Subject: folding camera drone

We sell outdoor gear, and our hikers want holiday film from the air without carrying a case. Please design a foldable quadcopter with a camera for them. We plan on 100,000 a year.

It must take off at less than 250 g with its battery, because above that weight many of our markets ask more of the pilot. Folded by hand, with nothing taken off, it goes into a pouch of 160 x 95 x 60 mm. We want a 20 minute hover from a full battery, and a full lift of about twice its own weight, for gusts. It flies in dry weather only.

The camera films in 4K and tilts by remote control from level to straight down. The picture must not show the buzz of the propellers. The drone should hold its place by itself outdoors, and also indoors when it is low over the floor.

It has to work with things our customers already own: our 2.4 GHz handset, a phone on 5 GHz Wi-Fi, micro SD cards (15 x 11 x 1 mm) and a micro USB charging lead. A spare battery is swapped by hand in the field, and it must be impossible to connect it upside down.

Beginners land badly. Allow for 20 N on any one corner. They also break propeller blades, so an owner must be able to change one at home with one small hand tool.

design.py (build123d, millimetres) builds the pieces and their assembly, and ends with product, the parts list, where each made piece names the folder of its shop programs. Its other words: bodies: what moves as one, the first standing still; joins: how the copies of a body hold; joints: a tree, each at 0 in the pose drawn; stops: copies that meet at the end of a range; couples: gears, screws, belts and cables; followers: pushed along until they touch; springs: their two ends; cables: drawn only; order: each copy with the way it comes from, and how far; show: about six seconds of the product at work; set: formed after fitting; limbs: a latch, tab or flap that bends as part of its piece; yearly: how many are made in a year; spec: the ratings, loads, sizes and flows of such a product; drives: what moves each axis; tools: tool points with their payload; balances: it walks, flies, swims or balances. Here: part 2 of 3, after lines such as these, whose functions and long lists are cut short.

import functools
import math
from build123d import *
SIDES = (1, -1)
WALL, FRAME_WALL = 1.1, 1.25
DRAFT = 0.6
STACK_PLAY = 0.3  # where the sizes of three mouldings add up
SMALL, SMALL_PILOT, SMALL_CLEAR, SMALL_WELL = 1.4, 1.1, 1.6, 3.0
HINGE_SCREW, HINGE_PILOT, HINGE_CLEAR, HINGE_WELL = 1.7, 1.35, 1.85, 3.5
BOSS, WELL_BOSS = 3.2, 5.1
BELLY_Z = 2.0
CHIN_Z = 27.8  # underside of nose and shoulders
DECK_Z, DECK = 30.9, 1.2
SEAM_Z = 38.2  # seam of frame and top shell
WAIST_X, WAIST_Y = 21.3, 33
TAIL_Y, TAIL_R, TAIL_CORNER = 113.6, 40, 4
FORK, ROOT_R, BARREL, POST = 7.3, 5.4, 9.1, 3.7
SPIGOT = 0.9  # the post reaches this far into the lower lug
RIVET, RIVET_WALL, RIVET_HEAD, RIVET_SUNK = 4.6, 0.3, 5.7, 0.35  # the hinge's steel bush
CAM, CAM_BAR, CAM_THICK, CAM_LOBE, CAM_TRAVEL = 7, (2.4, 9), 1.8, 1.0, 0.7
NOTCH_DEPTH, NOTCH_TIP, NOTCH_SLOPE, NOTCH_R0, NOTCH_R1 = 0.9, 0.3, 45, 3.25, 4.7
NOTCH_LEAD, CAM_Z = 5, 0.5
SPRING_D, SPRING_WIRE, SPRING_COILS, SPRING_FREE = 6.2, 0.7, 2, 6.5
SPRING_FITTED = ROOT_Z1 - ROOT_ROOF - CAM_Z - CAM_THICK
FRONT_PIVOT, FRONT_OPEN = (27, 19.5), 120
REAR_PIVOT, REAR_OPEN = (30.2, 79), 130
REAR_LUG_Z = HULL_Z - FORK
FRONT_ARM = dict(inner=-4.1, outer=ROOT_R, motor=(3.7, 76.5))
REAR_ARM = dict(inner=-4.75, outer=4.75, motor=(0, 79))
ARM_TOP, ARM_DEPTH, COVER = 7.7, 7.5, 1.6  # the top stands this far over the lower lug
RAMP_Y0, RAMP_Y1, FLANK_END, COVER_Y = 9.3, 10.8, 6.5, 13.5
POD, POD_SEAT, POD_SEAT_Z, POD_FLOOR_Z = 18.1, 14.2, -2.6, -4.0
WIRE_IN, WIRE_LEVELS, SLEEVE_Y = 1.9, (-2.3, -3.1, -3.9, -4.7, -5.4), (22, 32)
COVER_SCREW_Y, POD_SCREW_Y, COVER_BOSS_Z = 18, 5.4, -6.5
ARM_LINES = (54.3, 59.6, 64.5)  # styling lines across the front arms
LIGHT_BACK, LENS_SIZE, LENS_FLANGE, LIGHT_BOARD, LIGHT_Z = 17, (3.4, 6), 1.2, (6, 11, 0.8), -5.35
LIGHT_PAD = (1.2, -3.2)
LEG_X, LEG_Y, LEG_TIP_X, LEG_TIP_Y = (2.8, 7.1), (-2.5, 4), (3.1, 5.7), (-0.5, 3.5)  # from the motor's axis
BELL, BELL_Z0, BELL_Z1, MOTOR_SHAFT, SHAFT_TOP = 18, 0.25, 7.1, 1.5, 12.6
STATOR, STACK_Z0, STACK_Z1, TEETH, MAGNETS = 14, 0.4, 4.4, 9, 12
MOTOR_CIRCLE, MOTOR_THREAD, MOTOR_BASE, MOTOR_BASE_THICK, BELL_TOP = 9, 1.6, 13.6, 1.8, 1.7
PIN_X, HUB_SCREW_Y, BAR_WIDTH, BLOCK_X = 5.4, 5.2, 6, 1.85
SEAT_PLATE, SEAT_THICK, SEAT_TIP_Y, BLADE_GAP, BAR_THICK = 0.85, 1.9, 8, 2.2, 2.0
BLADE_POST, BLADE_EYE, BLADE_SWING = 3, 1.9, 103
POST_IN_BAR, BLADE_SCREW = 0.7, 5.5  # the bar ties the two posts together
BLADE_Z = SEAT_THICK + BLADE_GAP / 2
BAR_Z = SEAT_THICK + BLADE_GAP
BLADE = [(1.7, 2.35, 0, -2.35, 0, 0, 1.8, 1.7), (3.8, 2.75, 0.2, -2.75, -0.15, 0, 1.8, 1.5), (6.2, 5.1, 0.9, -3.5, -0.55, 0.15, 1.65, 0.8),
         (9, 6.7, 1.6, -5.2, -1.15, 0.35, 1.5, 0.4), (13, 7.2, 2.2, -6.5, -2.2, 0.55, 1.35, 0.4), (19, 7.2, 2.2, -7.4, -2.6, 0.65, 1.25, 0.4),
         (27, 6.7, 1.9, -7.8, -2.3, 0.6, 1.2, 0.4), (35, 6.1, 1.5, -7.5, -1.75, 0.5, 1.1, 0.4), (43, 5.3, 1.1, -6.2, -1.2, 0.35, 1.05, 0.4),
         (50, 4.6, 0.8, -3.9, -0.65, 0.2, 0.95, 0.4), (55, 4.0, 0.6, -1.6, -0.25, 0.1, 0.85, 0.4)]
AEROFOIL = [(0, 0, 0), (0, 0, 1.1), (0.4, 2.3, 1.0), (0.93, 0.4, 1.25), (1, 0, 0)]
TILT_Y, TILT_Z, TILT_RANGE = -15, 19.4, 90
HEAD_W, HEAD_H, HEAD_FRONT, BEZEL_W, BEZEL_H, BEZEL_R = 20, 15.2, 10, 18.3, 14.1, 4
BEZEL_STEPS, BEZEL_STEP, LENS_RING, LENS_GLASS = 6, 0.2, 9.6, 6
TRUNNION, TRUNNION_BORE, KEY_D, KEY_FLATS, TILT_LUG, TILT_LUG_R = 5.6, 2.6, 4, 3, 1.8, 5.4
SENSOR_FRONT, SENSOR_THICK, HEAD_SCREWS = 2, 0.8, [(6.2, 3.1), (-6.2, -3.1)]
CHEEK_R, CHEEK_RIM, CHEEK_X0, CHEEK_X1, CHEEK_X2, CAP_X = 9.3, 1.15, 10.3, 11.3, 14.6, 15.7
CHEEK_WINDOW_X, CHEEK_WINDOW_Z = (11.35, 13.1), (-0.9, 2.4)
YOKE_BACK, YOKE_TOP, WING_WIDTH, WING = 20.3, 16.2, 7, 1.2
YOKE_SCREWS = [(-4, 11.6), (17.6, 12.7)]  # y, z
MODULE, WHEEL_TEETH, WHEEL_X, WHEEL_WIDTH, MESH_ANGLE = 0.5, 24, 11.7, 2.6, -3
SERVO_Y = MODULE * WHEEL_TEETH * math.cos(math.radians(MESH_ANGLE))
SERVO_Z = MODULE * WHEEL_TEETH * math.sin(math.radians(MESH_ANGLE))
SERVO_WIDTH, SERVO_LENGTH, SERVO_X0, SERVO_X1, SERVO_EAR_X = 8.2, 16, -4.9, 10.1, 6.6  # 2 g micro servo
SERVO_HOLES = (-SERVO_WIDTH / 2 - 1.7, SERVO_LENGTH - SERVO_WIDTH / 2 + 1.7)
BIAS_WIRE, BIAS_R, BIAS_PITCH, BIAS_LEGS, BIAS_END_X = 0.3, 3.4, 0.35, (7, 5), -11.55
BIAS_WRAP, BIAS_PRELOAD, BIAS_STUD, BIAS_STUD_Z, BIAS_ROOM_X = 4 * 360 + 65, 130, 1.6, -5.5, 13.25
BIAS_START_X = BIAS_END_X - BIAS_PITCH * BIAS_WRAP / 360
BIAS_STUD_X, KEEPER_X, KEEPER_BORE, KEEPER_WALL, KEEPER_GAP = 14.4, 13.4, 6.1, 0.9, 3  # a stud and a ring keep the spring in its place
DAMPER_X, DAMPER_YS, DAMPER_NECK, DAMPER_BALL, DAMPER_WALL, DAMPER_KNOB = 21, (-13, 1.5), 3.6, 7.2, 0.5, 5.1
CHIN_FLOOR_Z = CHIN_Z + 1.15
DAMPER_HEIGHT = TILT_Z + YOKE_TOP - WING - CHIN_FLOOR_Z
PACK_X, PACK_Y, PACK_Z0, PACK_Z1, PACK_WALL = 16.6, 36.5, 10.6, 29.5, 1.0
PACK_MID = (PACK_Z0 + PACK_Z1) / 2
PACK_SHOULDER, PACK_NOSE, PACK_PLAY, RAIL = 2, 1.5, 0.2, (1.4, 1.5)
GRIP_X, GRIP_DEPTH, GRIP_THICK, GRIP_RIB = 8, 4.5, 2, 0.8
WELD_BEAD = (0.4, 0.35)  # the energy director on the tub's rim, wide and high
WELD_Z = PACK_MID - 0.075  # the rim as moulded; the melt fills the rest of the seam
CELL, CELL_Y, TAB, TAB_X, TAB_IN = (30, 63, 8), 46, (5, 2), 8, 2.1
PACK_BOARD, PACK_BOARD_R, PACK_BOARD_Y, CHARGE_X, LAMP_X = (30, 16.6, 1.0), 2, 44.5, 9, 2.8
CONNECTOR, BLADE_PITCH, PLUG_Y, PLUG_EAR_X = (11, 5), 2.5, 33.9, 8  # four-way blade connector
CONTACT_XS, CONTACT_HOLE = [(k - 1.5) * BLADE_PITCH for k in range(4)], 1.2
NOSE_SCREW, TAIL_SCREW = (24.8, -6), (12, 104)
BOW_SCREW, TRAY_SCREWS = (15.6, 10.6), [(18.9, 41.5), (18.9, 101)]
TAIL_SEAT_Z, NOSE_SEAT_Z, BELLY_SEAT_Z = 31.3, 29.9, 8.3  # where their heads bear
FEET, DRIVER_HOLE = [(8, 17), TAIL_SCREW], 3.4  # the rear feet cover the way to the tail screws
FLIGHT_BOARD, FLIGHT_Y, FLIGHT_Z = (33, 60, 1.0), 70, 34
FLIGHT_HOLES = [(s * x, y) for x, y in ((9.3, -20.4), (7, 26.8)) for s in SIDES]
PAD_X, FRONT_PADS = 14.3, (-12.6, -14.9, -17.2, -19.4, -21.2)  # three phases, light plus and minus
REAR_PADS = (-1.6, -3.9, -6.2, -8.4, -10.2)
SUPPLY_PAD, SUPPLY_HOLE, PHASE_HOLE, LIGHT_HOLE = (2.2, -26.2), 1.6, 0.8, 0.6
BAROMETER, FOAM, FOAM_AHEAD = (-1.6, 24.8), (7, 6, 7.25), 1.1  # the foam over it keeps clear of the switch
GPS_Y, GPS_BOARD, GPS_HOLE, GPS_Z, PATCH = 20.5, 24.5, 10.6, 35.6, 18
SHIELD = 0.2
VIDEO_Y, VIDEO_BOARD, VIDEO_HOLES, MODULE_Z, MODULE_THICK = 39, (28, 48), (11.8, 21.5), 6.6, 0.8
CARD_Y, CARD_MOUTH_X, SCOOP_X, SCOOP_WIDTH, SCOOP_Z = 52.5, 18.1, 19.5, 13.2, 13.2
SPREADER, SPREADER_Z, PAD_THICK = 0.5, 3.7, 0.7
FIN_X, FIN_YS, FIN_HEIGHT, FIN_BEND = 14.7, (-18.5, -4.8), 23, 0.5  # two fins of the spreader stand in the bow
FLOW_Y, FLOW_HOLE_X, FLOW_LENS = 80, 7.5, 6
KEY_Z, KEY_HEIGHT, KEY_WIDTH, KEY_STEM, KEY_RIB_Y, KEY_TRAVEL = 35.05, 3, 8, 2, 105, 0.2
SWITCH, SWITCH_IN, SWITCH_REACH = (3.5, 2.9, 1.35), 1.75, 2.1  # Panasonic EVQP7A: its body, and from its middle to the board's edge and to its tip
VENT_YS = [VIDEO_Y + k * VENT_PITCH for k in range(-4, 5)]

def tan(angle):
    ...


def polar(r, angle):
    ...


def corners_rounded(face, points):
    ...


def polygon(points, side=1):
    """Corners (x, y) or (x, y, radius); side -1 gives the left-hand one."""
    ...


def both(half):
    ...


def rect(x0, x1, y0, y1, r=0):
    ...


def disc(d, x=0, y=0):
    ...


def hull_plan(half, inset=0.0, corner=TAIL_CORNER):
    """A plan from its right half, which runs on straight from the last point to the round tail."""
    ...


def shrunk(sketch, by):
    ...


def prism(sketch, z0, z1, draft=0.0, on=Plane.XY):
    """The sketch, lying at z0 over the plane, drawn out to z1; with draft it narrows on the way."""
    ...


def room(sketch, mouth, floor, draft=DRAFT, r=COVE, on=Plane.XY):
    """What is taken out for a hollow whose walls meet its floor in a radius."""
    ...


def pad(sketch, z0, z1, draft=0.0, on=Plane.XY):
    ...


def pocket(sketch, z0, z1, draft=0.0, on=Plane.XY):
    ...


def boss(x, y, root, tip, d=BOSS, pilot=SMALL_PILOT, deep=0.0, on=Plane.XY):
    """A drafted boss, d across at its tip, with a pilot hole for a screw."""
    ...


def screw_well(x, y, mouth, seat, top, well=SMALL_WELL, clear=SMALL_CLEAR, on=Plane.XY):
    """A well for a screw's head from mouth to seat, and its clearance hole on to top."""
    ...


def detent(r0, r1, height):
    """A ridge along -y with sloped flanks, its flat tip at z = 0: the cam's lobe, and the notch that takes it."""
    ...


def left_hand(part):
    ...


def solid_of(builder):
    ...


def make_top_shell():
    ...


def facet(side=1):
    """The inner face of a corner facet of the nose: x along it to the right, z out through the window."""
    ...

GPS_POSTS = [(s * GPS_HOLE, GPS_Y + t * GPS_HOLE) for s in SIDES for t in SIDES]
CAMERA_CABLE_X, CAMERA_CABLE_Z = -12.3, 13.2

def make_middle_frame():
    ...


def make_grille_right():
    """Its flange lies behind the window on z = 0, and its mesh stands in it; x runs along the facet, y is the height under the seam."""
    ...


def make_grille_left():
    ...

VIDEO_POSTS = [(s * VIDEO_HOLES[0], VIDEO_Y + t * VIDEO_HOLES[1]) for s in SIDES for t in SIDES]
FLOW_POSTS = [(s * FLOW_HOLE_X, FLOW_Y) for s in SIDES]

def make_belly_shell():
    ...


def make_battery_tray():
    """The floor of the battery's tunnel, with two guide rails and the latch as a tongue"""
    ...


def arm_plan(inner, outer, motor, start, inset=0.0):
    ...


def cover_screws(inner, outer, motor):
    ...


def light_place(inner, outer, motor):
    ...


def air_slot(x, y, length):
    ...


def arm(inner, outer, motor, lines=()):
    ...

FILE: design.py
def arm_cover(inner, outer, motor, leg=0.0):
    """The lid under an arm, with the cap of its pod."""
    top, bottom = -ARM_DEPTH, -ARM_DEPTH - COVER
    lx, ly = light_place(inner, outer, motor)
    with BuildPart() as cover:
        pad(arm_plan(inner, outer, motor, COVER_Y, 0.08), top, bottom)
        chamfer(cover.faces().sort_by(Axis.Z)[0].edges(), 0.4)
        pad(rect(inner + WALL + 0.15, outer - WALL - 0.15, FLANK_END + 0.5, COVER_Y + 1.5), top, top + 1.2)
        for x, y in cover_screws(inner, outer, motor):
            pad(disc(4.6, x, y), top, COVER_BOSS_Z)
            screw_well(x, y, bottom, COVER_BOSS_Z - 1, COVER_BOSS_Z, SMALL_WELL - 0.1)
        pocket(rect(lx - LENS_SIZE[0] / 2 - 0.05, lx + LENS_SIZE[0] / 2 + 0.05, ly - LENS_SIZE[1] / 2 - 0.05, ly + LENS_SIZE[1] / 2 + 0.05, 1.5), bottom, top)
        for x in (-5.6, -2.7, 0.2):  # air for the motor
            pocket(air_slot(motor[0] + x, motor[1] - 1.2, 7), bottom, top)
        for t in SIDES:  # ledges of the light board
            y = ly + t * (LIGHT_BOARD[1] / 2 - 0.5)
            pad(rect(lx - LIGHT_BOARD[0] / 2, lx + LIGHT_BOARD[0] / 2, y - 0.5, y + 0.5), top, LIGHT_Z)
        if leg:
            mx, my = motor
            ends = [(bottom, LEG_X, LEG_Y), (-leg, LEG_TIP_X, LEG_TIP_Y)]
            loft([Plane.XY.offset(z) * rect(mx + xs[0], mx + xs[1], my + ys[0], my + ys[1], 0.7) for z, xs, ys in ends], ruled=True)
            pocket(rect(mx + LEG_X[0] + 1.1, mx + LEG_X[1] - 1.3, my + LEG_Y[0] + 1.6, my + LEG_Y[1] - 1.2, 0.6), top, top - 13, 1)
    return cover.part


@functools.cache
def make_front_arm_right():
    return arm(**FRONT_ARM, lines=ARM_LINES)


def make_front_arm_left():
    return left_hand(make_front_arm_right())


@functools.cache
def make_rear_arm_left():
    return arm(**REAR_ARM)


def make_rear_arm_right():
    return left_hand(make_rear_arm_left())


@functools.cache
def make_front_cover_right():
    return arm_cover(**FRONT_ARM, leg=DECK_Z + ARM_TOP)


def make_front_cover_left():
    return left_hand(make_front_cover_right())


@functools.cache
def make_rear_cover_left():
    return arm_cover(**REAR_ARM)


def make_rear_cover_right():
    return left_hand(make_rear_cover_left())


def make_hinge_cam():
    """Its bar turns with the arm, and the two lobes under it drop into the notches of the lug"""
    with BuildPart() as cam:
        with BuildSketch():
            Circle(CAM / 2)
            Rectangle(*CAM_BAR)
            Circle(RIVET / 2 + 0.1, mode=Mode.SUBTRACT)
        extrude(amount=CAM_THICK)
        for angle in (0, 180):
            add(detent(NOTCH_R0 + 0.15, CAM_BAR[1] / 2, CAM_LOBE).moved(Location((0, 0, -CAM_LOBE), angle)))
    return cam.part


def make_hinge_spring():
    with BuildPart() as spring:
        with BuildSketch():
            Circle(SPRING_D / 2)
            Circle(SPRING_D / 2 - SPRING_WIRE, mode=Mode.SUBTRACT)
        extrude(amount=SPRING_FITTED)
    return spring.part


def make_hinge_rivet():
    """Its head lies under the cam and its end is rolled over the arm, so that cam and spring stay in the arm; the post passes through it"""
    bore, shank, head = RIVET / 2 - RIVET_WALL, RIVET / 2, RIVET_HEAD / 2
    z0, z1 = RIVET_WALL - RIVET_SUNK, FORK - RIVET_WALL
    with BuildPart() as rivet:
        revolve(Plane.XZ * polygon([(bore, -RIVET_SUNK, 0.3), (head, -RIVET_SUNK), (head, z0), (shank, z0), (shank, z1), (head, z1), (head, FORK), (bore, FORK, 0.3)]))
    return rivet.part


def make_light_lens():
    with BuildPart() as lens:
        with BuildSketch():
            RectangleRounded(LENS_SIZE[0] + 1.8, LENS_SIZE[1] + 1.8, 1.5)
        extrude(amount=LENS_FLANGE)
        with BuildSketch():
            RectangleRounded(*LENS_SIZE, 1.45)
        extrude(amount=-COVER)
    return lens.part


def make_wire_sleeve():
    """Shrunk on to the five wires of an arm and stuck to its flank, it takes their pull"""
    with BuildPart() as sleeve:
        for grow, mode in ((WIRE_IN - WALL - 0.05, Mode.ADD), (0.42, Mode.SUBTRACT)):
            add(prism(rect(-grow, grow, WIRE_LEVELS[-1] - grow, WIRE_LEVELS[0] + grow, 0.35), -SLEEVE_Y[0], -SLEEVE_Y[1], on=Plane.XZ), mode=mode)
    return sleeve.part


def make_light_board():
    with BuildPart() as board:
        with BuildSketch():
            Rectangle(*LIGHT_BOARD[:2])
            with Locations([(s * LIGHT_PAD[0], LIGHT_PAD[1]) for s in SIDES]):
                Circle(LIGHT_HOLE / 2, mode=Mode.SUBTRACT)
        extrude(amount=LIGHT_BOARD[2])
    return board.part


# Motors: bought outrunners of size 1404, the origin at the top of the pod

def make_motor_base():
    with BuildPart() as base:
        with BuildSketch(Plane.XY.offset(POD_SEAT_Z)):
            Circle(MOTOR_BASE / 2)
            with PolarLocations(MOTOR_BASE / 2 + 1, 4):
                Circle(2.6, mode=Mode.SUBTRACT)
            with PolarLocations(MOTOR_CIRCLE / 2, 4, 45):
                Circle(MOTOR_THREAD / 2, mode=Mode.SUBTRACT)
        extrude(amount=MOTOR_BASE_THICK)
        pad(disc(5.2), POD_SEAT_Z, STACK_Z1)
        pocket(disc(3), POD_SEAT_Z, STACK_Z1)
        for z in (POD_SEAT_Z, STACK_Z1 - 2):  # seats of the 1.5 x 4 x 2 bearings
            pocket(disc(4), z, z + 2)
    return base.part


def make_motor_bearing():
    with BuildPart() as bearing:
        with BuildSketch():
            Circle(2)
            Circle(MOTOR_SHAFT / 2, mode=Mode.SUBTRACT)
        extrude(amount=2)
        for z in (0, 1.85):  # sunk shields
            with BuildSketch(Plane.XY.offset(z)):
                Circle(1.7)
                Circle(1.05, mode=Mode.SUBTRACT)
            extrude(amount=0.15, mode=Mode.SUBTRACT)
    return bearing.part


@functools.cache
def make_motor_core():
    with BuildPart() as core:
        with BuildSketch(Plane.XY.offset(STACK_Z0)):
            Circle(STATOR / 2)
            Circle(STATOR / 2 - 0.6, mode=Mode.SUBTRACT)
            with PolarLocations(STATOR / 2, TEETH, 180 / TEETH):
                Rectangle(2, 1.1, mode=Mode.SUBTRACT)
            with PolarLocations(4.8, TEETH):
                Rectangle(3.6, 1.1)
            Circle(3.4)
            Circle(2.6, mode=Mode.SUBTRACT)
        extrude(amount=STACK_Z1 - STACK_Z0)
    return core.part


def make_motor_windings():
    with BuildPart() as coils:
        for k in range(TEETH):
            tooth = Plane.YZ.rotated((0, 0, 360 * k / TEETH))
            pad(rect(-1.2, 1.2, STACK_Z0 - 0.75, STACK_Z1 + 0.7, 0.9), 3.6, 6.1, on=tooth)
            pocket(rect(-0.55, 0.55, STACK_Z0, STACK_Z1), 3.6, 6.1, on=tooth)
        with BuildSketch(Plane.XY.offset(STACK_Z0 - 1)):  # star point
            Circle(4.2)
            Circle(3.3, mode=Mode.SUBTRACT)
        extrude(amount=0.5)
    return coils.part


def make_motor_ring():
    with BuildPart() as ring:
        with BuildSketch(Plane.XY.offset(BELL_Z0)):
            Circle(BELL / 2)
            Circle(BELL / 2 - 0.7, mode=Mode.SUBTRACT)
        extrude(amount=BELL_Z1 - BELL_Z0 - 0.1)
        chamfer(ring.faces().sort_by(Axis.Z)[-1].outer_wire().edges(), 0.25)
    return ring.part


def make_motor_magnets():
    with BuildPart() as magnets:
        with BuildSketch(Plane.XY.offset(BELL_Z0 + 0.05)):
            Circle(BELL / 2 - 0.7)
            Circle(STATOR / 2 + 0.25, mode=Mode.SUBTRACT)
            with PolarLocations(STATOR / 2 + 0.4, MAGNETS):
                Rectangle(1.4, 0.6, mode=Mode.SUBTRACT)
        extrude(amount=STACK_Z1 + 0.2 - BELL_Z0)
    return magnets.part


def make_motor_top():
    with BuildSketch() as windows:
        Circle(BELL / 2 - 1.5)
        Rectangle(3.6, BELL, mode=Mode.SUBTRACT)
        Rectangle(BELL, 2, mode=Mode.SUBTRACT)
        Circle(3.2, mode=Mode.SUBTRACT)
    with BuildPart() as top:
        pad(disc(BELL - 1.4), BELL_Z1 - BELL_TOP, BELL_Z1)
        extrude(windows.sketch, BELL_Z1, mode=Mode.SUBTRACT)
        pad(disc(2.6), STACK_Z1 + 0.1, BELL_Z1)
        pocket(disc(MOTOR_SHAFT), 0, BELL_Z1)
        for t in SIDES:
            pocket(disc(MOTOR_THREAD, 0, t * HUB_SCREW_Y), 0, BELL_Z1)
    return top.part


def make_motor_shaft():
    with BuildPart() as shaft:
        pad(disc(MOTOR_SHAFT), POD_SEAT_Z - 0.8, SHAFT_TOP)
        chamfer(shaft.edges().sort_by(Axis.Z)[-1], 0.12)
        pad(disc(2.8), POD_SEAT_Z - 0.35, POD_SEAT_Z - 0.05)  # circlip
    return shaft.part


# Propellers

@functools.cache
def make_hub_seat():
    tip = (0.9, SEAT_TIP_Y, 0.7)
    diamond = polygon(both([(tip[0], -tip[1], tip[2]), (PIN_X + 1.7, -2), (PIN_X + 1.7, 2), tip]))
    with BuildPart() as seat:
        pad(diamond, 0, SEAT_PLATE + 0.25)
        pocket(shrunk(diamond, 0.8), SEAT_PLATE, SEAT_PLATE + 0.25)
        with BuildSketch():
            SlotCenterToCenter(2 * PIN_X, BAR_WIDTH)
        extrude(amount=SEAT_THICK)
        for s in SIDES:
            pocket(disc(3.1, 0, s * HUB_SCREW_Y), SEAT_PLATE, SEAT_THICK)
            pocket(disc(MOTOR_THREAD + 0.2, 0, s * HUB_SCREW_Y), 0, SEAT_PLATE)
            r, top = BLADE_POST / 2, BAR_Z + POST_IN_BAR  # a post with a rounded root and a lead-in
            post = [(0, SEAT_THICK - 0.5), (r + 0.5, SEAT_THICK - 0.5), (r + 0.5, SEAT_THICK), (r, SEAT_THICK, 0.25), (r, top - 0.15), (r - 0.15, top), (0, top)]
            revolve(Pos(s * PIN_X, 0) * Plane.XZ.location * polygon(post), Axis((s * PIN_X, 0, 0), (0, 0, 1)))
            pocket(disc(SMALL_PILOT + 0.1, s * PIN_X), 0, top)
        pocket(disc(MOTOR_SHAFT + 0.1), 0, SEAT_THICK)
    return seat.part


@functools.cache
def make_hub_bar():
    with BuildPart() as bar:
        with BuildSketch():
            SlotCenterToCenter(2 * PIN_X, BAR_WIDTH)
        extrude(amount=BAR_THICK)
        fillet(bar.faces().sort_by(Axis.Z)[-1].edges(), 0.25)
        pad(rect(-BLOCK_X, BLOCK_X, -BAR_WIDTH / 2, BAR_WIDTH / 2), 0, -BLADE_GAP)
        pocket(rect(-1.3, 1.3, -1.9, 1.9, 0.6), BAR_THICK, BAR_THICK - 0.8)
        pocket(disc(MOTOR_SHAFT + 0.2), -BLADE_GAP, BAR_THICK)
        for s in SIDES:
            pocket(disc(SMALL_CLEAR, s * PIN_X), 0, BAR_THICK)
            pocket(disc(BLADE_POST + 0.04, s * PIN_X), 0, POST_IN_BAR)
    return bar.part


def blade_section(x, lead_y, lead_z, trail_y, trail_z, camber, thick, edge):
    def skin(way):
        return [(x, lead_y + (trail_y - lead_y) * along, lead_z + (trail_z - lead_z) * along + camber * arch + way * (edge + (thick - edge) * swell) / 2)
                for along, arch, swell in AEROFOIL]
    upper, lower = skin(1), skin(-1)[::-1]
    return Face(Wire([Edge.make_bezier(*upper), Edge.make_line(upper[-1], lower[0]), Edge.make_bezier(*lower), Edge.make_line(lower[-1], upper[0])]))


@functools.cache
def make_blade_a():
    """Turns anticlockwise, seen from above; the origin is the middle of its eye."""
    with BuildPart() as blade:
        loft([blade_section(*row) for row in BLADE])
        pad(disc(BAR_WIDTH), -BLADE_EYE / 2, BLADE_EYE / 2)
        pocket(disc(BLADE_POST + 0.25), -BLADE_EYE, BLADE_EYE)
    return blade.part


def make_blade_b():
    with BuildPart() as blade:
        add(make_blade_a())
        mirror(about=Plane.XZ, mode=Mode.REPLACE)
    return blade.part


# Camera head: on Plane.XZ, heights count forward from the tilt axis

def head_plan(w, h, r):
    return rect(-w / 2, w / 2, -h / 2, h / 2, r)


def wheel_key(play=0.0):
    """Round with two flats, for both tilt wheels."""
    return (disc(KEY_D + play) & rect(-KEY_FLATS / 2 - play / 2, KEY_FLATS / 2 + play / 2, -KEY_D, KEY_D)).face()


def trunnions(way):
    """The front (1) or rear (-1) halves of both trunnions; the left is hollow and carries the spring, the right the wheel"""
    with BuildPart() as pins:
        for s, end in zip(SIDES, (CHEEK_X1 + 0.2, BIAS_ROOM_X)):
            pad(disc(TRUNNION), s * (HEAD_W / 2 - 0.6), s * end, on=Plane.YZ)
        pad(wheel_key(), CHEEK_X1, WHEEL_X + WHEEL_WIDTH, on=Plane.YZ)
        pocket(rect(-20, 20, -9, 9), 0, -9 * way, on=Plane.XZ)
    return pins.part.solids()


def cable_bore():
    return prism(disc(TRUNNION_BORE), -HEAD_W / 2 + 2, -CHEEK_X2, on=Plane.YZ)


def head_room():
    return prism(head_plan(HEAD_W - 2 * WALL, HEAD_H - 2 * WALL, HEAD_R - 0.4), 0, BEZEL_FLOOR - WALL, 3, Plane.XZ)


HEAD_R, BEZEL_FLOOR = 2.4, HEAD_FRONT - BEZEL_STEPS * BEZEL_STEP
GLASS_SEAT = BEZEL_FLOOR - WALL - 0.5


@functools.cache
def make_camera_front():
    rows = [(0, HEAD_W, HEAD_H, HEAD_R), (5.5, HEAD_W - 0.2, HEAD_H - 0.2, HEAD_R + 0.6), (HEAD_FRONT, BEZEL_W, BEZEL_H, BEZEL_R)]
    with BuildPart() as front:
        loft([Plane.XZ.offset(f) * head_plan(w, h, r) for f, w, h, r in rows], ruled=True)
        add(head_room(), mode=Mode.SUBTRACT)
        for k in range(BEZEL_STEPS):  # the ribbed bezel steps down to the lens ring
            share = k / (BEZEL_STEPS - 1)
            w, h, r = (a + (b - a) * share for a, b in ((BEZEL_W - 1.5, LENS_RING + 1.5), (BEZEL_H - 1.5, LENS_RING + 0.9), (BEZEL_R - 0.7, LENS_RING / 2 + 0.3)))
            pocket(head_plan(w, h, r), HEAD_FRONT, HEAD_FRONT - (k + 1) * BEZEL_STEP, on=Plane.XZ)
        pocket(disc(LENS_RING + 0.3), BEZEL_FLOOR - WALL, HEAD_FRONT, on=Plane.XZ)
        add(trunnions(1))
        add(cable_bore(), mode=Mode.SUBTRACT)
        pad(rect(BIAS_END_X - 1, -HEAD_W / 2 + 0.6, TILT_LUG_R - TILT_LUG / 2, TILT_LUG_R + TILT_LUG / 2), 0, TILT_LUG, on=Plane.XZ)  # lug for stop and spring
        for x, z in HEAD_SCREWS:
            boss(x, z, BEZEL_FLOOR - WALL + 0.2, SENSOR_FRONT, BOSS - 0.2, deep=4.5, on=Plane.XZ)
    return front.part


def head_back(inset):
    with BuildPart() as back:
        pad(head_plan(HEAD_W - 2 * inset, HEAD_H - 2 * inset, HEAD_R - 0.4 * bool(inset)), 0, -HEAD_H / 2, 1, Plane.XZ)
        add(prism(disc(HEAD_H - 2 * inset - 0.1, -0.4), -HEAD_W, HEAD_W, on=Plane.YZ), mode=Mode.INTERSECT)
    return solid_of(back)


@functools.cache
def make_camera_back():
    """Round about the tilt axis, so that it clears the servo"""
    sensor_back = SENSOR_FRONT - SENSOR_THICK
    with BuildPart() as back:
        add(head_back(0))
        add(head_back(WALL), mode=Mode.SUBTRACT)
        add(trunnions(-1))
        add(cable_bore(), mode=Mode.SUBTRACT)
        for x, z in HEAD_SCREWS:
            add(prism(disc(WELL_BOSS - 0.3, x, z), -HEAD_H / 2, 0, DRAFT, Plane.XZ) & head_back(0.4))
            pad(disc(BOSS + 0.2, x, z), 0, sensor_back, on=Plane.XZ)
            screw_well(x, z, -HEAD_H / 2, sensor_back - 2.2, sensor_back, SMALL_WELL - 0.1, on=Plane.XZ)
    return back.part


def make_lens_ring():
    """Its flange lies on z = 0, behind the bezel."""
    r = LENS_RING / 2
    profile = [(4, -0.95), (r + 0.7, -0.95), (r + 0.7, 0), (r, 0), (r, WALL + 0.2), (r - 0.2, WALL + 0.4), (LENS_GLASS / 2 + 0.1, WALL + 0.3), (LENS_GLASS / 2, 0.45), (4, 0.45)]
    with BuildPart() as ring:
        revolve(Plane.XZ * polygon(profile))
    return ring.part


def make_camera_module():
    """It looks along z."""
    with BuildPart() as module:
        pad(head_plan(16.4, 10.6, 1.5), SENSOR_FRONT - SENSOR_THICK, SENSOR_FRONT)
        pad(head_plan(8.5, 8.5, 0.8), SENSOR_FRONT, SENSOR_FRONT + 2.6)
        pad(disc(7.6), SENSOR_FRONT, BEZEL_FLOOR - WALL + 0.2)  # M7 x 0.35 lens
        pad(rect(-3, 2, -1.6, 1.6), SENSOR_FRONT - SENSOR_THICK, -0.8)  # socket
        pocket(disc(LENS_GLASS - 0.2), GLASS_SEAT, HEAD_FRONT)
        pocket(disc(LENS_GLASS + 0.6), GLASS_SEAT, GLASS_SEAT + 0.5)
        for x, y in HEAD_SCREWS:
            pocket(disc(SMALL_CLEAR, x, y), 0, SENSOR_FRONT)
    return module.part


def make_camera_glass():
    r = LENS_GLASS / 2 - 0.1
    with BuildPart() as glass:
        with BuildSketch(Plane.XZ):
            with BuildLine():
                Polyline((0, 1.9), (0, 0), (r + 0.4, 0), (r + 0.4, 0.5), (r, 0.5), (r, 1.3))
                RadiusArc((r, 1.3), (0, 1.9), -(r * r + 0.36) / 1.2)
            make_face()
        revolve()
    return glass.part


# Yoke: on Plane.YZ, heights count across from the middle

def cheek_plan(top=YOKE_TOP):
    r = CHEEK_R
    points = [(0, -r), (YOKE_BACK, -r), (YOKE_BACK, top), (-r, top), (-r, 0)]
    edges = [Edge.make_line(a, b) for a, b in zip(points, points[1:])] + [Edge.make_three_point_arc((-r, 0), polar(r, 225), (0, -r))]
    return corners_rounded(Face(Wire(edges)), [(YOKE_BACK, -r, 4), (-r, top, 3)])


def cheek_window(s):
    return prism(rect(s * CHEEK_WINDOW_X[0], s * CHEEK_WINDOW_X[1], *CHEEK_WINDOW_Z), CHEEK_R - 1.5, CHEEK_R + 1, on=Plane.XZ)


def cheek_hollow(s):
    return room(shrunk(cheek_plan(), CHEEK_RIM), s * CHEEK_X2, s * CHEEK_X1, r=0.5, on=Plane.YZ)

def cheek(s):
    """A cheek with its rim, its window, the wings for two dampers and the bosses of its cap."""
    pad(cheek_plan(), s * CHEEK_X0, s * CHEEK_X2, DRAFT, Plane.YZ)
    add([cheek_hollow(s), cheek_window(s)], mode=Mode.SUBTRACT)
    pocket(disc(TRUNNION + 0.12), s * CHEEK_X0, s * CHEEK_X1, on=Plane.YZ)
    for y in (y - TILT_Y for y in DAMPER_YS):
        half = WING_WIDTH / 2
        wing = prism(rect(y - half, y + half, YOKE_TOP - WING - 0.1, YOKE_TOP - 0.03), s * CHEEK_X1, s * (DAMPER_X + half), DRAFT, Plane.YZ)
        add(wing & prism(rect(0, s * (DAMPER_X + half - 0.1), y - half - 0.1, y + half + 0.1, half - 0.3), YOKE_TOP - 2, YOKE_TOP + 1))
        pocket(disc(DAMPER_NECK, s * DAMPER_X, y), YOKE_TOP - 2, YOKE_TOP + 1)
    for y, z in YOKE_SCREWS:
        boss(y, z, s * CHEEK_X1, s * CHEEK_X2, BOSS + 0.5, on=Plane.YZ)


def bridge():
    """A top plate on two screw bosses and a strip below, coved to each other and to the right cheek"""
    back, top, bottom = YOKE_BACK - 0.1, YOKE_TOP - 0.1, 0.1 - CHEEK_R
    with BuildPart() as span:
        pad(rect(-6.2, back, top - 1.35, top), CHEEK_X0, -CHEEK_X0, DRAFT, Plane.YZ)
        pad(rect(SERVO_Y - 3.8, SERVO_Y + 3.6, bottom, bottom + 1.35), CHEEK_X0, -CHEEK_X0, DRAFT, Plane.YZ)
        for y, z in YOKE_SCREWS:
            pad(rect(y - 1.3, y + 1.3, z, top - 0.5), CHEEK_X0, -CHEEK_X0, DRAFT, Plane.YZ)
            boss(y, z, CHEEK_X0, -CHEEK_X0, BOSS - 0.2, on=Plane.YZ)
        fillet(span.edges().filter_by(lambda e: e.length > 2 * CHEEK_X0 - 1 and abs((e % 0.5).X) > 0.9 and top - 1.4 < (e @ 0.5).Z < top - 1 and -6 < (e @ 0.5).Y < back - 1), 0.5)
        pad(rect(-CHEEK_R, back + 2, bottom - 2, top + 2), CHEEK_X0, CHEEK_X0 + 0.5, on=Plane.YZ)
        fillet([edge for wire in span.faces().filter_by(Axis.X).sort_by(SortBy.AREA)[-2].inner_wires() for edge in wire.edges()], 0.5)
        add(prism(rect(-7.5, back, bottom, top), CHEEK_X0, -CHEEK_X0, DRAFT, Plane.YZ), mode=Mode.INTERSECT)
    return span.part


@functools.cache
def make_yoke():
    """The right cheek, and the bridge that carries the servo across to the left one."""
    with BuildPart() as yoke:
        cheek(1)
        add(bridge())
        for y, z in YOKE_SCREWS:
            pocket(disc(SMALL_PILOT, y, z), -CHEEK_X0, 5.3 - CHEEK_X0, on=Plane.YZ)
            pocket(disc(SMALL_PILOT, y, z), CHEEK_X2, CHEEK_X2 - 5, on=Plane.YZ)
        pad(rect(SERVO_Y - 1.3, SERVO_Y + 1.3, SERVO_Z + SERVO_HOLES[1], YOKE_TOP - 0.6), CHEEK_X0, SERVO_EAR_X, DRAFT, Plane.YZ)
        for z in SERVO_HOLES:
            boss(SERVO_Y, SERVO_Z + z, CHEEK_X0, SERVO_EAR_X, BOSS - 0.2, deep=3.8, on=Plane.YZ)
        pocket(disc(6, SERVO_Y, SERVO_Z), CHEEK_X0, CHEEK_X1, on=Plane.YZ)
    return yoke.part


def lug_slot():
    """The arc in which the head's stop lug runs, from just above level to just past straight down."""
    r0, r1, a0, a1 = TILT_LUG_R - TILT_LUG / 2 - 0.25, TILT_LUG_R + TILT_LUG / 2 + 0.5, 87, 114 + TILT_RANGE
    mid = (a0 + a1) / 2
    return Face(Wire([Edge.make_line(polar(r0, a0), polar(r1, a0)), Edge.make_three_point_arc(polar(r1, a0), polar(r1, mid), polar(r1, a1)),
                      Edge.make_line(polar(r1, a1), polar(r0, a1)), Edge.make_three_point_arc(polar(r0, a1), polar(r0, mid), polar(r0, a0))]))


@functools.cache
def make_yoke_cheek():
    with BuildPart() as left:
        cheek(-1)
        for y, z in YOKE_SCREWS:
            pocket(disc(SMALL_CLEAR, y, z), -CHEEK_X0, -CHEEK_X2, on=Plane.YZ)
        pocket(lug_slot(), -CHEEK_X0, -CHEEK_X1, on=Plane.YZ)
        boss(BIAS_R + (BIAS_WIRE + BIAS_STUD) / 2, BIAS_STUD_Z, -CHEEK_X1, -BIAS_STUD_X, BIAS_STUD, on=Plane.YZ)  # for the spring's leg
        z = CAMERA_CABLE_Z - TILT_Z + 0.6  # notch of the camera's cable
        pocket(rect(YOKE_BACK - 3, YOKE_BACK + 1, z - 1.3, z + 1.3), -CHEEK_X2, -CHEEK_X1, 2, Plane.YZ)
    return left.part


@functools.cache
def make_cheek_cap_right():
    outline = shrunk(cheek_plan(YOKE_TOP - 0.25), CHEEK_RIM + 0.1)
    with BuildPart() as cap:
        pad(outline, CHEEK_X2, CAP_X, on=Plane.YZ)
        chamfer(cap.faces().sort_by(Axis.X)[-1].edges(), 0.25)
        # a tongue closes the cheek's window from behind
        tongue = (disc(2 * (CHEEK_R - CHEEK_RIM) - 0.3) & rect(-CHEEK_R, -CHEEK_R + CHEEK_RIM + 1.15, CHEEK_WINDOW_Z[0] - 0.8, CHEEK_WINDOW_Z[1] - 0.4)).face()
        pad(tongue, CHEEK_X2, CHEEK_X2 - 2.9, on=Plane.YZ)
        for y, z in YOKE_SCREWS:
            pocket(disc(SMALL_CLEAR, y, z), CHEEK_X2, CAP_X, on=Plane.YZ)
    return cap.part


def make_cheek_cap_left():
    """Inside, a ring keeps the tilt spring on its trunnion; it is open to the rear for the camera's cable"""
    keeper = disc(KEEPER_BORE + 2 * KEEPER_WALL) - disc(KEEPER_BORE) - rect(0, KEEPER_BORE, -KEEPER_GAP / 2, KEEPER_GAP / 2)
    with BuildPart() as cap:
        add(left_hand(make_cheek_cap_right()))
        pad(keeper.face(), -CHEEK_X2, -KEEPER_X, on=Plane.YZ)
    return cap.part


@functools.cache
def make_tilt_wheel():
    """Involute spur wheel, 20 degrees"""
    pitch_r = MODULE * WHEEL_TEETH / 2
    base_r, tip_r, root_r = pitch_r * math.cos(math.radians(20)), pitch_r + MODULE, pitch_r - 1.25 * MODULE

    def half_angle(r):
        press = math.acos(min(base_r / r, 1))
        return math.degrees((math.pi * MODULE / 2 - 0.06) / (2 * pitch_r) + tan(20) - math.radians(20) - math.tan(press) + press)

    edges, step = [], 360 / WHEEL_TEETH
    for k in range(WHEEL_TEETH):
        up = [polar(r, k * step - half_angle(r)) for r in (root_r, pitch_r, tip_r)]
        down = [polar(r, k * step + half_angle(r)) for r in (tip_r, pitch_r, root_r)]
        edges += [Edge.make_three_point_arc(*up), Edge.make_line(up[-1], down[0]), Edge.make_three_point_arc(*down),
                  Edge.make_line(down[-1], polar(root_r, (k + 1) * step - half_angle(root_r)))]
    with BuildPart() as wheel:
        extrude(Face(Wire(edges)), WHEEL_WIDTH)
        pocket(wheel_key(0.25), 0, WHEEL_WIDTH)
        for s in SIDES:  # crush ribs on the flats take up the play
            for t in SIDES:
                pad(disc(0.8, s * (KEY_FLATS / 2 + 0.355), t * 0.8), 0, WHEEL_WIDTH - 0.4)
        with BuildSketch(Plane.XY.offset(WHEEL_WIDTH)):
            Circle(root_r - 1.2)
            Circle(KEY_D / 2 + 1.1, mode=Mode.SUBTRACT)
        extrude(amount=-1.2, mode=Mode.SUBTRACT)
    return wheel.part


def make_servo_case():
    """The origin is on the output's axis, in the middle of the yoke."""
    half = SERVO_WIDTH / 2
    with BuildPart() as case:
        pad(rect(-half, half, -half, SERVO_LENGTH - half, 0.8), SERVO_X0, SERVO_X1, on=Plane.YZ)
        pad(rect(-2.8, 2.8, SERVO_HOLES[0] - 1.25, SERVO_HOLES[1] + 1.25, 0.8), SERVO_EAR_X - 1, SERVO_EAR_X, on=Plane.YZ)
        pad(disc(5.8), SERVO_X1, CHEEK_X1, on=Plane.YZ)
        pocket(disc(KEY_D + 0.1), SERVO_X1 - 2, CHEEK_X1, on=Plane.YZ)
        for z in SERVO_HOLES:
            pocket(disc(SMALL_CLEAR, 0, z), SERVO_EAR_X - 1, SERVO_EAR_X, on=Plane.YZ)
    return case.part


def make_servo_output():
    with BuildPart() as output:
        pad(disc(KEY_D), SERVO_X1 - 2, WHEEL_X)
        pad(wheel_key(), WHEEL_X, WHEEL_X + WHEEL_WIDTH)
    return output.part


def bias_path():
    """The wire of the tilt spring: the tip at the stud, the start and the end of the coil, the tip at the lug."""
    end = Vector(BIAS_END_X, *polar(BIAS_R, BIAS_WRAP))
    return Vector(BIAS_START_X, BIAS_R, -BIAS_LEGS[0]), Vector(BIAS_START_X, BIAS_R, 0), end, end + Vector(0, *polar(BIAS_LEGS[1], BIAS_WRAP + 90))


def make_tilt_spring():
    first, start, end, last = bias_path()
    with BuildPart() as spring:
        pad(disc(2 * BIAS_R + BIAS_WIRE + 0.02), BIAS_START_X - BIAS_WIRE / 2 - 0.01, BIAS_END_X + BIAS_WIRE / 2 + 0.01, on=Plane.YZ)
        for root, tip in ((start, first), (end, last)):
            pad(disc(BIAS_WIRE), 0, (tip - root).length, on=Plane(root, z_dir=tip - root))
        pocket(disc(2 * BIAS_R - BIAS_WIRE - 0.02), -CHEEK_X2, 0, on=Plane.YZ)
    return spring.part


def damper_hollow():
    bore, wide, h = DAMPER_NECK / 2 - DAMPER_WALL, DAMPER_BALL / 2 - DAMPER_WALL, DAMPER_HEIGHT
    with BuildPart() as hollow:
        revolve(Plane.XZ * polygon([(0, -4), (bore, -4), (bore, 0.33), (wide, 1.3, 1), (wide, h - 1.3, 1), (bore, h - 0.33), (bore, h + 4), (0, h + 4)]))
    return solid_of(hollow)


def make_damper():
    """A hollow ball of 30 Shore A on z = 0, with a neck and a knob at each end."""
    neck, ball, knob, h = DAMPER_NECK / 2, DAMPER_BALL / 2, DAMPER_KNOB / 2, DAMPER_HEIGHT
    seat, low, high = neck + DAMPER_WALL, CHIN_Z - CHIN_FLOOR_Z, h + WING - 0.13
    outside = [(neck, low - 1.3), (knob, low - 0.3), (knob, low), (neck, low), (neck, 0), (seat, 0), (seat, 0.3), (ball, 1, 1.5),
               (ball, h - 1, 1.5), (seat, h - 0.3), (seat, h), (neck, h), (neck, high), (knob, high), (knob, high + 0.3), (neck, high + 1.3)]
    with BuildPart() as damper:
        revolve(Plane.XZ * polygon([(0, low - 1.3), *outside, (0, high + 1.3)]))
        add(damper_hollow(), mode=Mode.SUBTRACT)
    return damper.part


# Battery

def charge_port():
    return rect(CHARGE_X - 4.1, CHARGE_X + 4.1, PACK_BOARD_Y - PACK_BOARD[2] - 3.1, PACK_BOARD_Y - PACK_BOARD[2] + 0.2, 0.5)  # micro USB B


def pack_form(way, inset=0.0):
    """The upper (1) or lower (-1) half as a solid, or with inset the room in it. The nose is bevelled all round to find the door."""
    top, slant = PACK_Z1 - PACK_MID - inset, inset * (2 - math.sqrt(2))
    x, y, nose = PACK_X - inset, PACK_Y + inset, PACK_NOSE - slant
    with BuildPart() as form:
        pad(hull_plan([(x - nose, y), (x, y + nose)], inset, 2), PACK_MID, PACK_MID + way * top, DRAFT)
        pocket(polygon([(y + u, PACK_MID + way * (top + v)) for u, v in ((-1, -nose - 1), (nose + 1, 1), (-1, 1))]), -PACK_X, PACK_X, on=Plane.YZ)
        for s in SIDES if way > 0 else ():
            bevel = PACK_SHOULDER + 0.1 - slant
            pocket(polygon([(x + u, PACK_MID + top + v) for u, v in ((1, -bevel - 1), (1, 1), (-bevel - 1, 1))], s), 0, -TAIL_Y - 1, on=Plane.XZ)
    return solid_of(form)


@functools.cache
def pack_room(way):
    """The room in a half, with all its corners rounded."""
    return pack_form(way, 1.5 * PACK_WALL).offset_3d([], PACK_WALL / 2, kind=Kind.ARC)


def socket_notch(way):
    return prism(rect(-CONNECTOR[0] / 2 - 0.15, CONNECTOR[0] / 2 + 0.15, PACK_Y - 1, PACK_Y + 2), PACK_MID, PACK_MID + way * (CONNECTOR[1] / 2 + 0.15))


def pack_half(way):
    """The upper (1) or lower (-1) half of the case, open at the middle."""
    outside = PACK_Z1 if way > 0 else PACK_Z0
    inside = outside - way * PACK_WALL
    with BuildPart() as case:
        add(pack_form(way))
        add([pack_room(way), socket_notch(way)], mode=Mode.SUBTRACT)
        for s in SIDES:  # ribs that hold the board
            for y in (PACK_BOARD_Y + 0.05, PACK_BOARD_Y - PACK_BOARD[2] - 1.05):
                add(prism(rect(s * (PACK_BOARD[0] / 2 - 0.9), s * PACK_X, y, y + 1), inside, inside - way * 3) & pack_form(way, PACK_WALL / 2))
        if way > 0:
            pocket(charge_port(), inside, outside)
            pocket(disc(1.2, LAMP_X, PACK_BOARD_Y - PACK_BOARD[2] - 0.6), inside, outside)  # the charge lamp shines through here
        else:
            front, back = PACK_Y + PACK_WALL + 0.1, TAIL_Y - PACK_WALL - 1.4
            for x0, x1, y, toward in ((-13, -8, front, -1), (8, 13, front, -1), (-3, 3, back, 1)):  # tongues that locate the lid, on ribs of the wall
                pad(rect(x0, x1, y, y + 1.2), inside - 0.1, PACK_MID + 1.5, DRAFT)
                pad(rect(x0, x1, y + 0.6, y + 0.6 + toward * 1.3), inside, PACK_MID, DRAFT)
            end = TAIL_Y + GRIP_DEPTH  # finger grip, with a rib above and below to pull on
            add(prism(rect(-GRIP_X, GRIP_X, TAIL_Y - 3, end, 0.4), PACK_MID, PACK_MID - GRIP_THICK) - pack_form(way, PACK_WALL / 2))
            pad(rect(-GRIP_X, GRIP_X, end - 1.2, end, 0.4), PACK_MID - GRIP_THICK - GRIP_RIB, PACK_MID + GRIP_RIB)
    return case.part


def make_battery_lid():
    return pack_half(1)


@functools.cache
def make_battery_tub():
    return pack_half(-1)


def moulded_tub():
    """The tub before welding: the energy director runs round the middle of its rim, and melts into the seam."""
    middle = pack_form(-1, PACK_WALL / 2).faces().sort_by(Axis.Z)[-1].moved(Pos(0, 0, -PACK_MID))
    (width, height), lean = WELD_BEAD, math.degrees(math.atan2(WELD_BEAD[0] / 2 - 0.02, WELD_BEAD[1]))
    with BuildPart() as bead:
        pad(shrunk(middle, -width / 2), WELD_Z, WELD_Z + height, lean)
        pocket(shrunk(middle, 0.02), WELD_Z + height, WELD_Z, lean)
        add(socket_notch(1).moved(Pos(0, 0, -1)), mode=Mode.SUBTRACT)
    with BuildPart() as tub:
        add(make_battery_tub())
        pocket(shrunk(middle, -PACK_WALL / 2 - 0.05) - shrunk(middle, PACK_WALL / 2 + 0.05), WELD_Z, PACK_MID + 0.01)
        add(bead.part)
    return tub.part


def make_cell():
    with BuildPart() as cell:
        pad(rect(-CELL[0] / 2, CELL[0] / 2, 0, CELL[2], 1.2), 0, -CELL[1], on=Plane.XZ)
        for s in SIDES:  # tabs, folded on to the board's pads
            pad(rect(s * TAB_X - TAB[0] / 2, s * TAB_X + TAB[0] / 2, CELL[2] - TAB_IN - TAB[1] / 2, CELL[2] - TAB_IN + TAB[1] / 2), 0, CELL_Y - PACK_BOARD_Y, on=Plane.XZ)
    return cell.part


def make_insulator():
    """Between the cells' ends and the pins of the socket."""
    with BuildPart() as sheet:
        pad(rect(-5, 5, -7, 7), 0, 0.3, on=Plane.XZ)
    return sheet.part


def make_battery_board():
    with BuildPart() as board:
        with BuildSketch():
            RectangleRounded(*PACK_BOARD[:2], PACK_BOARD_R)
            with Locations([(x, 0) for x in CONTACT_XS]):
                Circle(CONTACT_HOLE / 2, mode=Mode.SUBTRACT)
        extrude(amount=PACK_BOARD[2])
    return board.part


def make_battery_socket():
    """Stands on the battery's board."""
    height = PACK_BOARD_Y - PACK_BOARD[2] - PACK_Y
    with BuildPart() as socket:
        with BuildSketch():
            Rectangle(*CONNECTOR)
        extrude(amount=height)
        for x in CONTACT_XS:
            pocket(rect(x - 0.3, x + 0.3, -1.7, 1.7), height, height - 5)
    return socket.part


def make_battery_plug():
    w, h = CONNECTOR
    depth = PACK_Y - PLUG_Y - STACK_PLAY
    with BuildPart() as plug:
        pad(rect(-w / 2, w / 2, -2.2, depth), -h / 2, h / 2)
        pad(rect(-PLUG_EAR_X - 2, PLUG_EAR_X + 2, -2.2, 2.2, 1), h / 2 - 1.2, h / 2)
        for s in SIDES:
            pocket(disc(SMALL_CLEAR, s * PLUG_EAR_X), 0, h / 2)
        for x in CONTACT_XS:
            pad(rect(x - 0.3, x + 0.3, depth, depth + 4.8), -1.5, 1.5)
    return plug.part


# Boards and modules

def make_flight_board():
    with BuildPart() as board:
        with BuildSketch():
            RectangleRounded(*FLIGHT_BOARD[:2], 1)
            with Locations(FLIGHT_HOLES):
                Circle(SMALL_CLEAR / 2, mode=Mode.SUBTRACT)
            for d, x, ys in ((SUPPLY_HOLE, SUPPLY_PAD[0], SUPPLY_PAD[1:]), (PHASE_HOLE, PAD_X, FRONT_PADS[:3] + REAR_PADS[:3]), (LIGHT_HOLE, PAD_X, FRONT_PADS[3:] + REAR_PADS[3:])):
                with Locations([(s * x, y) for s in SIDES for y in ys]):
                    Circle(d / 2, mode=Mode.SUBTRACT)
        extrude(amount=FLIGHT_BOARD[2])
    return board.part


def make_switch_case():
    """Side-push tactile switch; the origin is on the board, under its middle."""
    width, depth, height = SWITCH
    with BuildPart() as case:
        pad(rect(-width / 2, width / 2, -depth / 2, depth / 2), 0, height)
        pocket(rect(-0.9, 0.9, 0.15, height - 0.15), -depth / 2, KEY_TRAVEL, on=Plane.XZ)
    return case.part


def make_switch_plunger():
    with BuildPart() as plunger:
        pad(rect(-0.85, 0.85, 0.2, SWITCH[2] - 0.2), 0, -SWITCH_REACH, on=Plane.XZ)
    return plunger.part


def make_barometer_foam():
    """10 high, drawn squeezed. It is stuck in the top shell, and its bare end keeps draught and light off the barometer."""
    with BuildPart() as foam:
        with BuildSketch():
            Rectangle(*FOAM[:2])
        extrude(amount=FOAM[2])
    return foam.part


def module_board(width, length, holes):
    with BuildSketch() as plan:
        RectangleRounded(width, length, 1)
        with Locations(holes):
            Circle(SMALL_CLEAR / 2, mode=Mode.SUBTRACT)
    return plan.sketch


def make_gps_board():
    with BuildPart() as gps:
        extrude(module_board(GPS_BOARD, GPS_BOARD, [(x, y - GPS_Y) for x, y in GPS_POSTS]), MODULE_THICK)
        pad(rect(-7, 7, -7, 6), 0, -1.8)  # receiver under its can
        pad(rect(2.5, 8.5, 8, 12), 0, -2.6)  # socket
    return gps.part


def make_gps_patch():
    with BuildPart() as patch:
        pad(rect(-PATCH / 2, PATCH / 2, -PATCH / 2, PATCH / 2, 2), MODULE_THICK, MODULE_THICK + 3.8)
        pad(rect(-7, 7, -7, 7, 0.5), MODULE_THICK, MODULE_THICK + 3.9)
        pad(disc(2, 0, 1.5), MODULE_THICK, MODULE_THICK + 4.3)
    return patch.part


SHIELD_SIZE, POST_HOLE = (27, 23.5), 3.6


def notched_plate(width, length, post_x, post_y):
    """The outline of a plate whose corners are cut back to lie between four posts."""
    x, y, nx, ny = width / 2, length / 2, post_x - POST_HOLE / 2, post_y - POST_HOLE / 2
    return both([(nx, -y, 0.6), (nx, -ny, 1), (x, -ny, 0.6), (x, ny, 0.6), (nx, ny, 1), (nx, y, 0.6)])


SHIELD_PLAN = notched_plate(*SHIELD_SIZE, GPS_HOLE, GPS_HOLE)
SPREADER_PLAN = notched_plate(VIDEO_BOARD[0], VIDEO_BOARD[1] - 2, *VIDEO_HOLES)
SPREADER_SLOTS, SPREADER_SLOT, SPREADER_PILOT = (VENT_YS[0] - VIDEO_Y, VENT_YS[-1] - VIDEO_Y), (16, 2.4), (2.5, 20.5)  # the slots lie over the end vents


def make_gps_shield():
    with BuildPart() as shield:
        extrude(polygon(SHIELD_PLAN), SHIELD)
    return shield.part


def make_heat_spreader():
    with BuildPart() as spreader:
        with BuildSketch():
            add(polygon(SPREADER_PLAN))
            with Locations([(0, y) for y in SPREADER_SLOTS]):
                SlotOverall(*SPREADER_SLOT, mode=Mode.SUBTRACT)
            with Locations((0, SPREADER_PILOT[1])):
                Circle(SPREADER_PILOT[0] / 2, mode=Mode.SUBTRACT)
        extrude(amount=SPREADER)
        root, inner, outer = VIDEO_BOARD[0] / 2 - 1, FIN_X + FIN_BEND, FIN_X + FIN_BEND + SPREADER
        for s in SIDES:
            fin = [(root, 0), (outer, 0, FIN_BEND + SPREADER), (outer, FIN_HEIGHT), (inner, FIN_HEIGHT), (inner, SPREADER, FIN_BEND), (root, SPREADER)]
            pad(polygon(fin, s), -FIN_YS[0], -FIN_YS[1], on=Plane.XZ)
    return spreader.part


def make_thermal_pad():
    """1 thick, drawn squeezed."""
    with BuildPart() as cushion:
        with BuildSketch():
            Rectangle(18, 24)
        extrude(amount=PAD_THICK)
    return cushion.part


def make_video_board():
    y = CARD_Y - VIDEO_Y
    with BuildPart() as video:
        extrude(module_board(*VIDEO_BOARD, [(x, y - VIDEO_Y) for x, y in VIDEO_POSTS]), MODULE_THICK)
        pad(rect(0, CARD_MOUTH_X, y - 6.4, y + 6), 0, MODULE_THICK)
        for x0, x1, y0, y1 in ((-10, -4, -15, -12), (-9.5, -2.5, 20.5, 23.5), (0, 2.6, 21, 23.6), (-10, -1, -6, 5), (2, 10, -14, -6)):  # sockets, memory and radio
            pad(rect(x0, x1, y0, y1), MODULE_THICK, MODULE_THICK + 1.5)
    return video.part


def make_video_can():
    with BuildPart() as can:
        pad(rect(-10, 10, -14, 14, 1), 0, SPREADER_Z + SPREADER + PAD_THICK - MODULE_Z)
    return can.part


def make_card_holder():
    with BuildPart() as holder:
        pad(rect(4, CARD_MOUTH_X, -6, 6), 0, 1.7)
        pocket(rect(5.5, CARD_MOUTH_X, -5.6, 5.6), 0.25, 1.35)  # micro SD card, 15 x 11 x 1
    return holder.part


def make_flow_module():
    with BuildPart() as flow:
        extrude(module_board(2 * FLOW_HOLE_X + 4, 13, [(x, 0) for x, _ in FLOW_POSTS]), MODULE_THICK)
        pad(rect(-3.6, 3.6, -3.6, 3.6), 0, -2)
        pad(disc(FLOW_LENS), 0, BELLY_Z + 0.6 - MODULE_Z)
        pocket(disc(2.6), BELLY_Z + 0.6 - MODULE_Z, BELLY_Z + 1.1 - MODULE_Z, 30)
        pad(rect(-3, 3, 3.5, 6.5), MODULE_THICK, MODULE_THICK + 1.5)  # socket
    return flow.part


def make_aerial():
    with BuildPart() as strip:
        with BuildSketch():
            RectangleRounded(5, 22, 0.8)
        extrude(amount=0.3)
    return strip.part


# Standard parts

def make_foot():
    with BuildPart() as foot:
        pad(disc(6), 0, -BELLY_Z)
        fillet(foot.edges().sort_by(Axis.Z)[0], 0.5)
    return foot.part


@functools.cache
def make_screw(d, length, head, height, point=0.0, socket=0.0):
    """Pan head on z = 0 with a cross recess, or a low head with a hexagon socket."""
    tip = [(0, -length), (0.15, -length), (d / 2, point - length)] if point else [(0, -length), (d / 2 - 0.2, -length), (d / 2, 0.2 - length)]
    with BuildPart() as screw:
        revolve(Plane.XZ * polygon([*tip, (d / 2, 0), (head / 2, 0), (head / 2, height, height * (0.25 if socket else 0.55)), (0, height)]))
        if socket:
            pocket(polygon([polar(socket / math.sqrt(3), 60 * k) for k in range(6)]), height, 0.15)
        else:
            for w, h in ((head * 0.27, 0.2), (0.2, head * 0.27)):
                pocket(rect(-w, w, -h, h), height, height * 0.35)
    return screw.part


def make_tapping_screw(length):
    return make_screw(SMALL, length, 2.7, 1.16, 0.8 * SMALL)


# Places. An arm's hand is 1 where its outboard side is its own +x.

def arm_place(pivot, side, lug_z, turn):
    return Location((side * pivot[0], pivot[1], lug_z + ARM_TOP), turn)


# name, place, hand, sizes, the way it opens, the angle of its hub, the blade that it takes, and for both blades: fold and droop on the post.
ARMS = [
    ("front right", arm_place(FRONT_PIVOT, 1, DECK_Z, 0), 1, FRONT_ARM, -FRONT_OPEN, -29, "B", ((-101, 0.2), (95, 2.0))),
    ("front left", arm_place(FRONT_PIVOT, -1, DECK_Z, 0), -1, FRONT_ARM, FRONT_OPEN, 192, "A", ((99.5, 2.7), (-73, -1.6))),
    ("rear right", arm_place(REAR_PIVOT, 1, REAR_LUG_Z, 180), -1, REAR_ARM, REAR_OPEN, -6, "A", ((97.5, -1.9), (-98.5, 0.3))),
    ("rear left", arm_place(REAR_PIVOT, -1, REAR_LUG_Z, 180), 1, REAR_ARM, -REAR_OPEN, 186, "B", ((-102.5, -1.5), (92, 0.7))),
]


def on_arm(k, x, y, z, turn=(0, 0, 0)):
    return ARMS[k][1] * Location((ARMS[k][2] * x, y, z), turn)


MOTORS = [on_arm(k, *arm[3]["motor"], 0) for k, arm in enumerate(ARMS)]
ROTORS = [Location(motor.position, arm[5]) for motor, arm in zip(MOTORS, ARMS)]
HUBS = [rotor * Pos(0, 0, BELL_Z1) for rotor in ROTORS]
PINS = [[hub * Rot(0, 0, 180 * n) * Pos(PIN_X, 0, 0) for n in range(2)] for hub in HUBS]
BLADES = [[pin * Pos(0, 0, BLADE_Z) * Rot(0, 0, fold) * Rot(0, droop, 0) for pin, (fold, droop) in zip(pins, arm[7])] for pins, arm in zip(PINS, ARMS)]
TILT = Pos(0, TILT_Y, TILT_Z)
SERVO = TILT * Pos(0, SERVO_Y, SERVO_Z)
SERVO_TURN = Plane.YZ.location * Rot(0, 0, 2 * MESH_ANGLE + 180 + 180 / WHEEL_TEETH)
PACK_BOARD_PLACE = Location((0, PACK_BOARD_Y, PACK_MID), (90, 0, 0))
FLIGHT_TOP = FLIGHT_Z + FLIGHT_BOARD[2]
MODULE_TOP = MODULE_Z + MODULE_THICK
UP, FORWARD = Rot(180, 0, 0), Rot(-90, 0, 0)  # the way a screw points
VIDEO_AERIAL = Location((0, 92.5, BELLY_Z + WALL), 90)
RADIO_AERIAL = Pos(FRAME_WALL - WAIST_X, 78, SEAM_Z) * Rot(0, 90 - DRAFT, 0) * Pos(3.7, 0, 0)

if __name__ == "__main__":
    screws = {length: make_tapping_screw(length) for length in (4, 5, 6, 10)}
    hinge_screw = make_screw(HINGE_SCREW, 8, 3.2, 0.6, 1.3)
    motor_screw = make_screw(MOTOR_THREAD, 3, 3.2, 1.3)
    hub_screw = make_screw(MOTOR_THREAD, 2.5, 2.8, 0.9, socket=1.3)
    blade_screw = make_screw(SMALL, BLADE_SCREW, 2.7, 0.9, 0.6, 1.3)
    cam, spring, rivet = make_hinge_cam(), make_hinge_spring(), make_hinge_rivet()
    lens, light, sleeve = make_light_lens(), make_light_board(), make_wire_sleeve()
    base, bearing, core, windings = make_motor_base(), make_motor_bearing(), make_motor_core(), make_motor_windings()
    ring, magnets, top, shaft = make_motor_ring(), make_motor_magnets(), make_motor_top(), make_motor_shaft()
    seat, bar, blade_a, blade_b = make_hub_seat(), make_hub_bar(), make_blade_a(), make_blade_b()
    wheel, damper, cell, foot, aerial = make_tilt_wheel(), make_damper(), make_cell(), make_foot(), make_aerial()
    assembly = Compound(children=[
        Location() * make_middle_frame(),  # Middle frame-1
        Location() * make_top_shell(),  # Top shell-1
        Location() * make_belly_shell(),  # Belly shell-1
        Location() * make_battery_tray(),  # Battery tray-1
        facet(1).location * make_grille_right(),  # Grille right-1
        facet(-1).location * make_grille_left(),  # Grille left-1
        *[Pos(s * FRONT_PIVOT[0], FRONT_PIVOT[1], DECK_Z - SPIGOT - WALL) * UP * hinge_screw for s in SIDES],  # Front hinge screw
        *[Pos(s * REAR_PIVOT[0], REAR_PIVOT[1], REAR_LUG_Z - SPIGOT - WALL) * UP * hinge_screw for s in SIDES],  # Rear hinge screw
        *[Pos(s * x, y, z) * UP * screws[5] for (x, y), z in ((NOSE_SCREW, NOSE_SEAT_Z), (TAIL_SCREW, TAIL_SEAT_Z)) for s in SIDES],  # Top screw
        *[Pos(s * x, y, BELLY_SEAT_Z) * UP * screws[6] for x, y in (BOW_SCREW, *TRAY_SCREWS) for s in SIDES],  # Belly screw
        *[Pos(s * x, y, BELLY_Z) * foot for x, y in FEET for s in SIDES],  # Foot
        ARMS[0][1] * make_front_arm_right(),  # Front arm right-1
        ARMS[1][1] * make_front_arm_left(),  # Front arm left-1
        ARMS[2][1] * make_rear_arm_right(),  # Rear arm right-1
        ARMS[3][1] * make_rear_arm_left(),  # Rear arm left-1
        ARMS[0][1] * make_front_cover_right(),  # Front cover right-1
        ARMS[1][1] * make_front_cover_left(),  # Front cover left-1
        ARMS[2][1] * make_rear_cover_right(),  # Rear cover right-1
        ARMS[3][1] * make_rear_cover_left(),  # Rear cover left-1
        *[on_arm(k, x, y, COVER_BOSS_Z - 1) * UP * screws[4] for k in range(4) for x, y in cover_screws(**ARMS[k][3])],  # Cover screw
        *[on_arm(k, 0, 0, CAM_Z - ARM_TOP) * cam for k in range(4)],  # Hinge cam
        *[on_arm(k, 0, 0, CAM_Z + CAM_THICK - ARM_TOP) * spring for k in range(4)],  # Hinge spring
        *[on_arm(k, 0, 0, -ARM_TOP) * rivet for k in range(4)],  # Hinge rivet
        *[on_arm(k, *light_place(**ARMS[k][3]), -ARM_DEPTH) * lens for k in range(4)],  # Light lens
        *[on_arm(k, *light_place(**ARMS[k][3]), LIGHT_Z + LIGHT_BOARD[2], (0, 180, 0)) * light for k in range(4)],  # Light board
        *[on_arm(k, ARMS[k][3]["inner"] + WIRE_IN, 0, 0) * sleeve for k in range(4)],  # Wire sleeve
        *[place * base for place in MOTORS],  # Motor base

        *[place * Pos(0, 0, z) * bearing for place in MOTORS for z in (POD_SEAT_Z, STACK_Z1 - 2)],  # Motor bearing
        *[place * core for place in MOTORS],  # Motor core
        *[place * windings for place in MOTORS],  # Motor windings
        *[place * ring for place in ROTORS],  # Motor ring
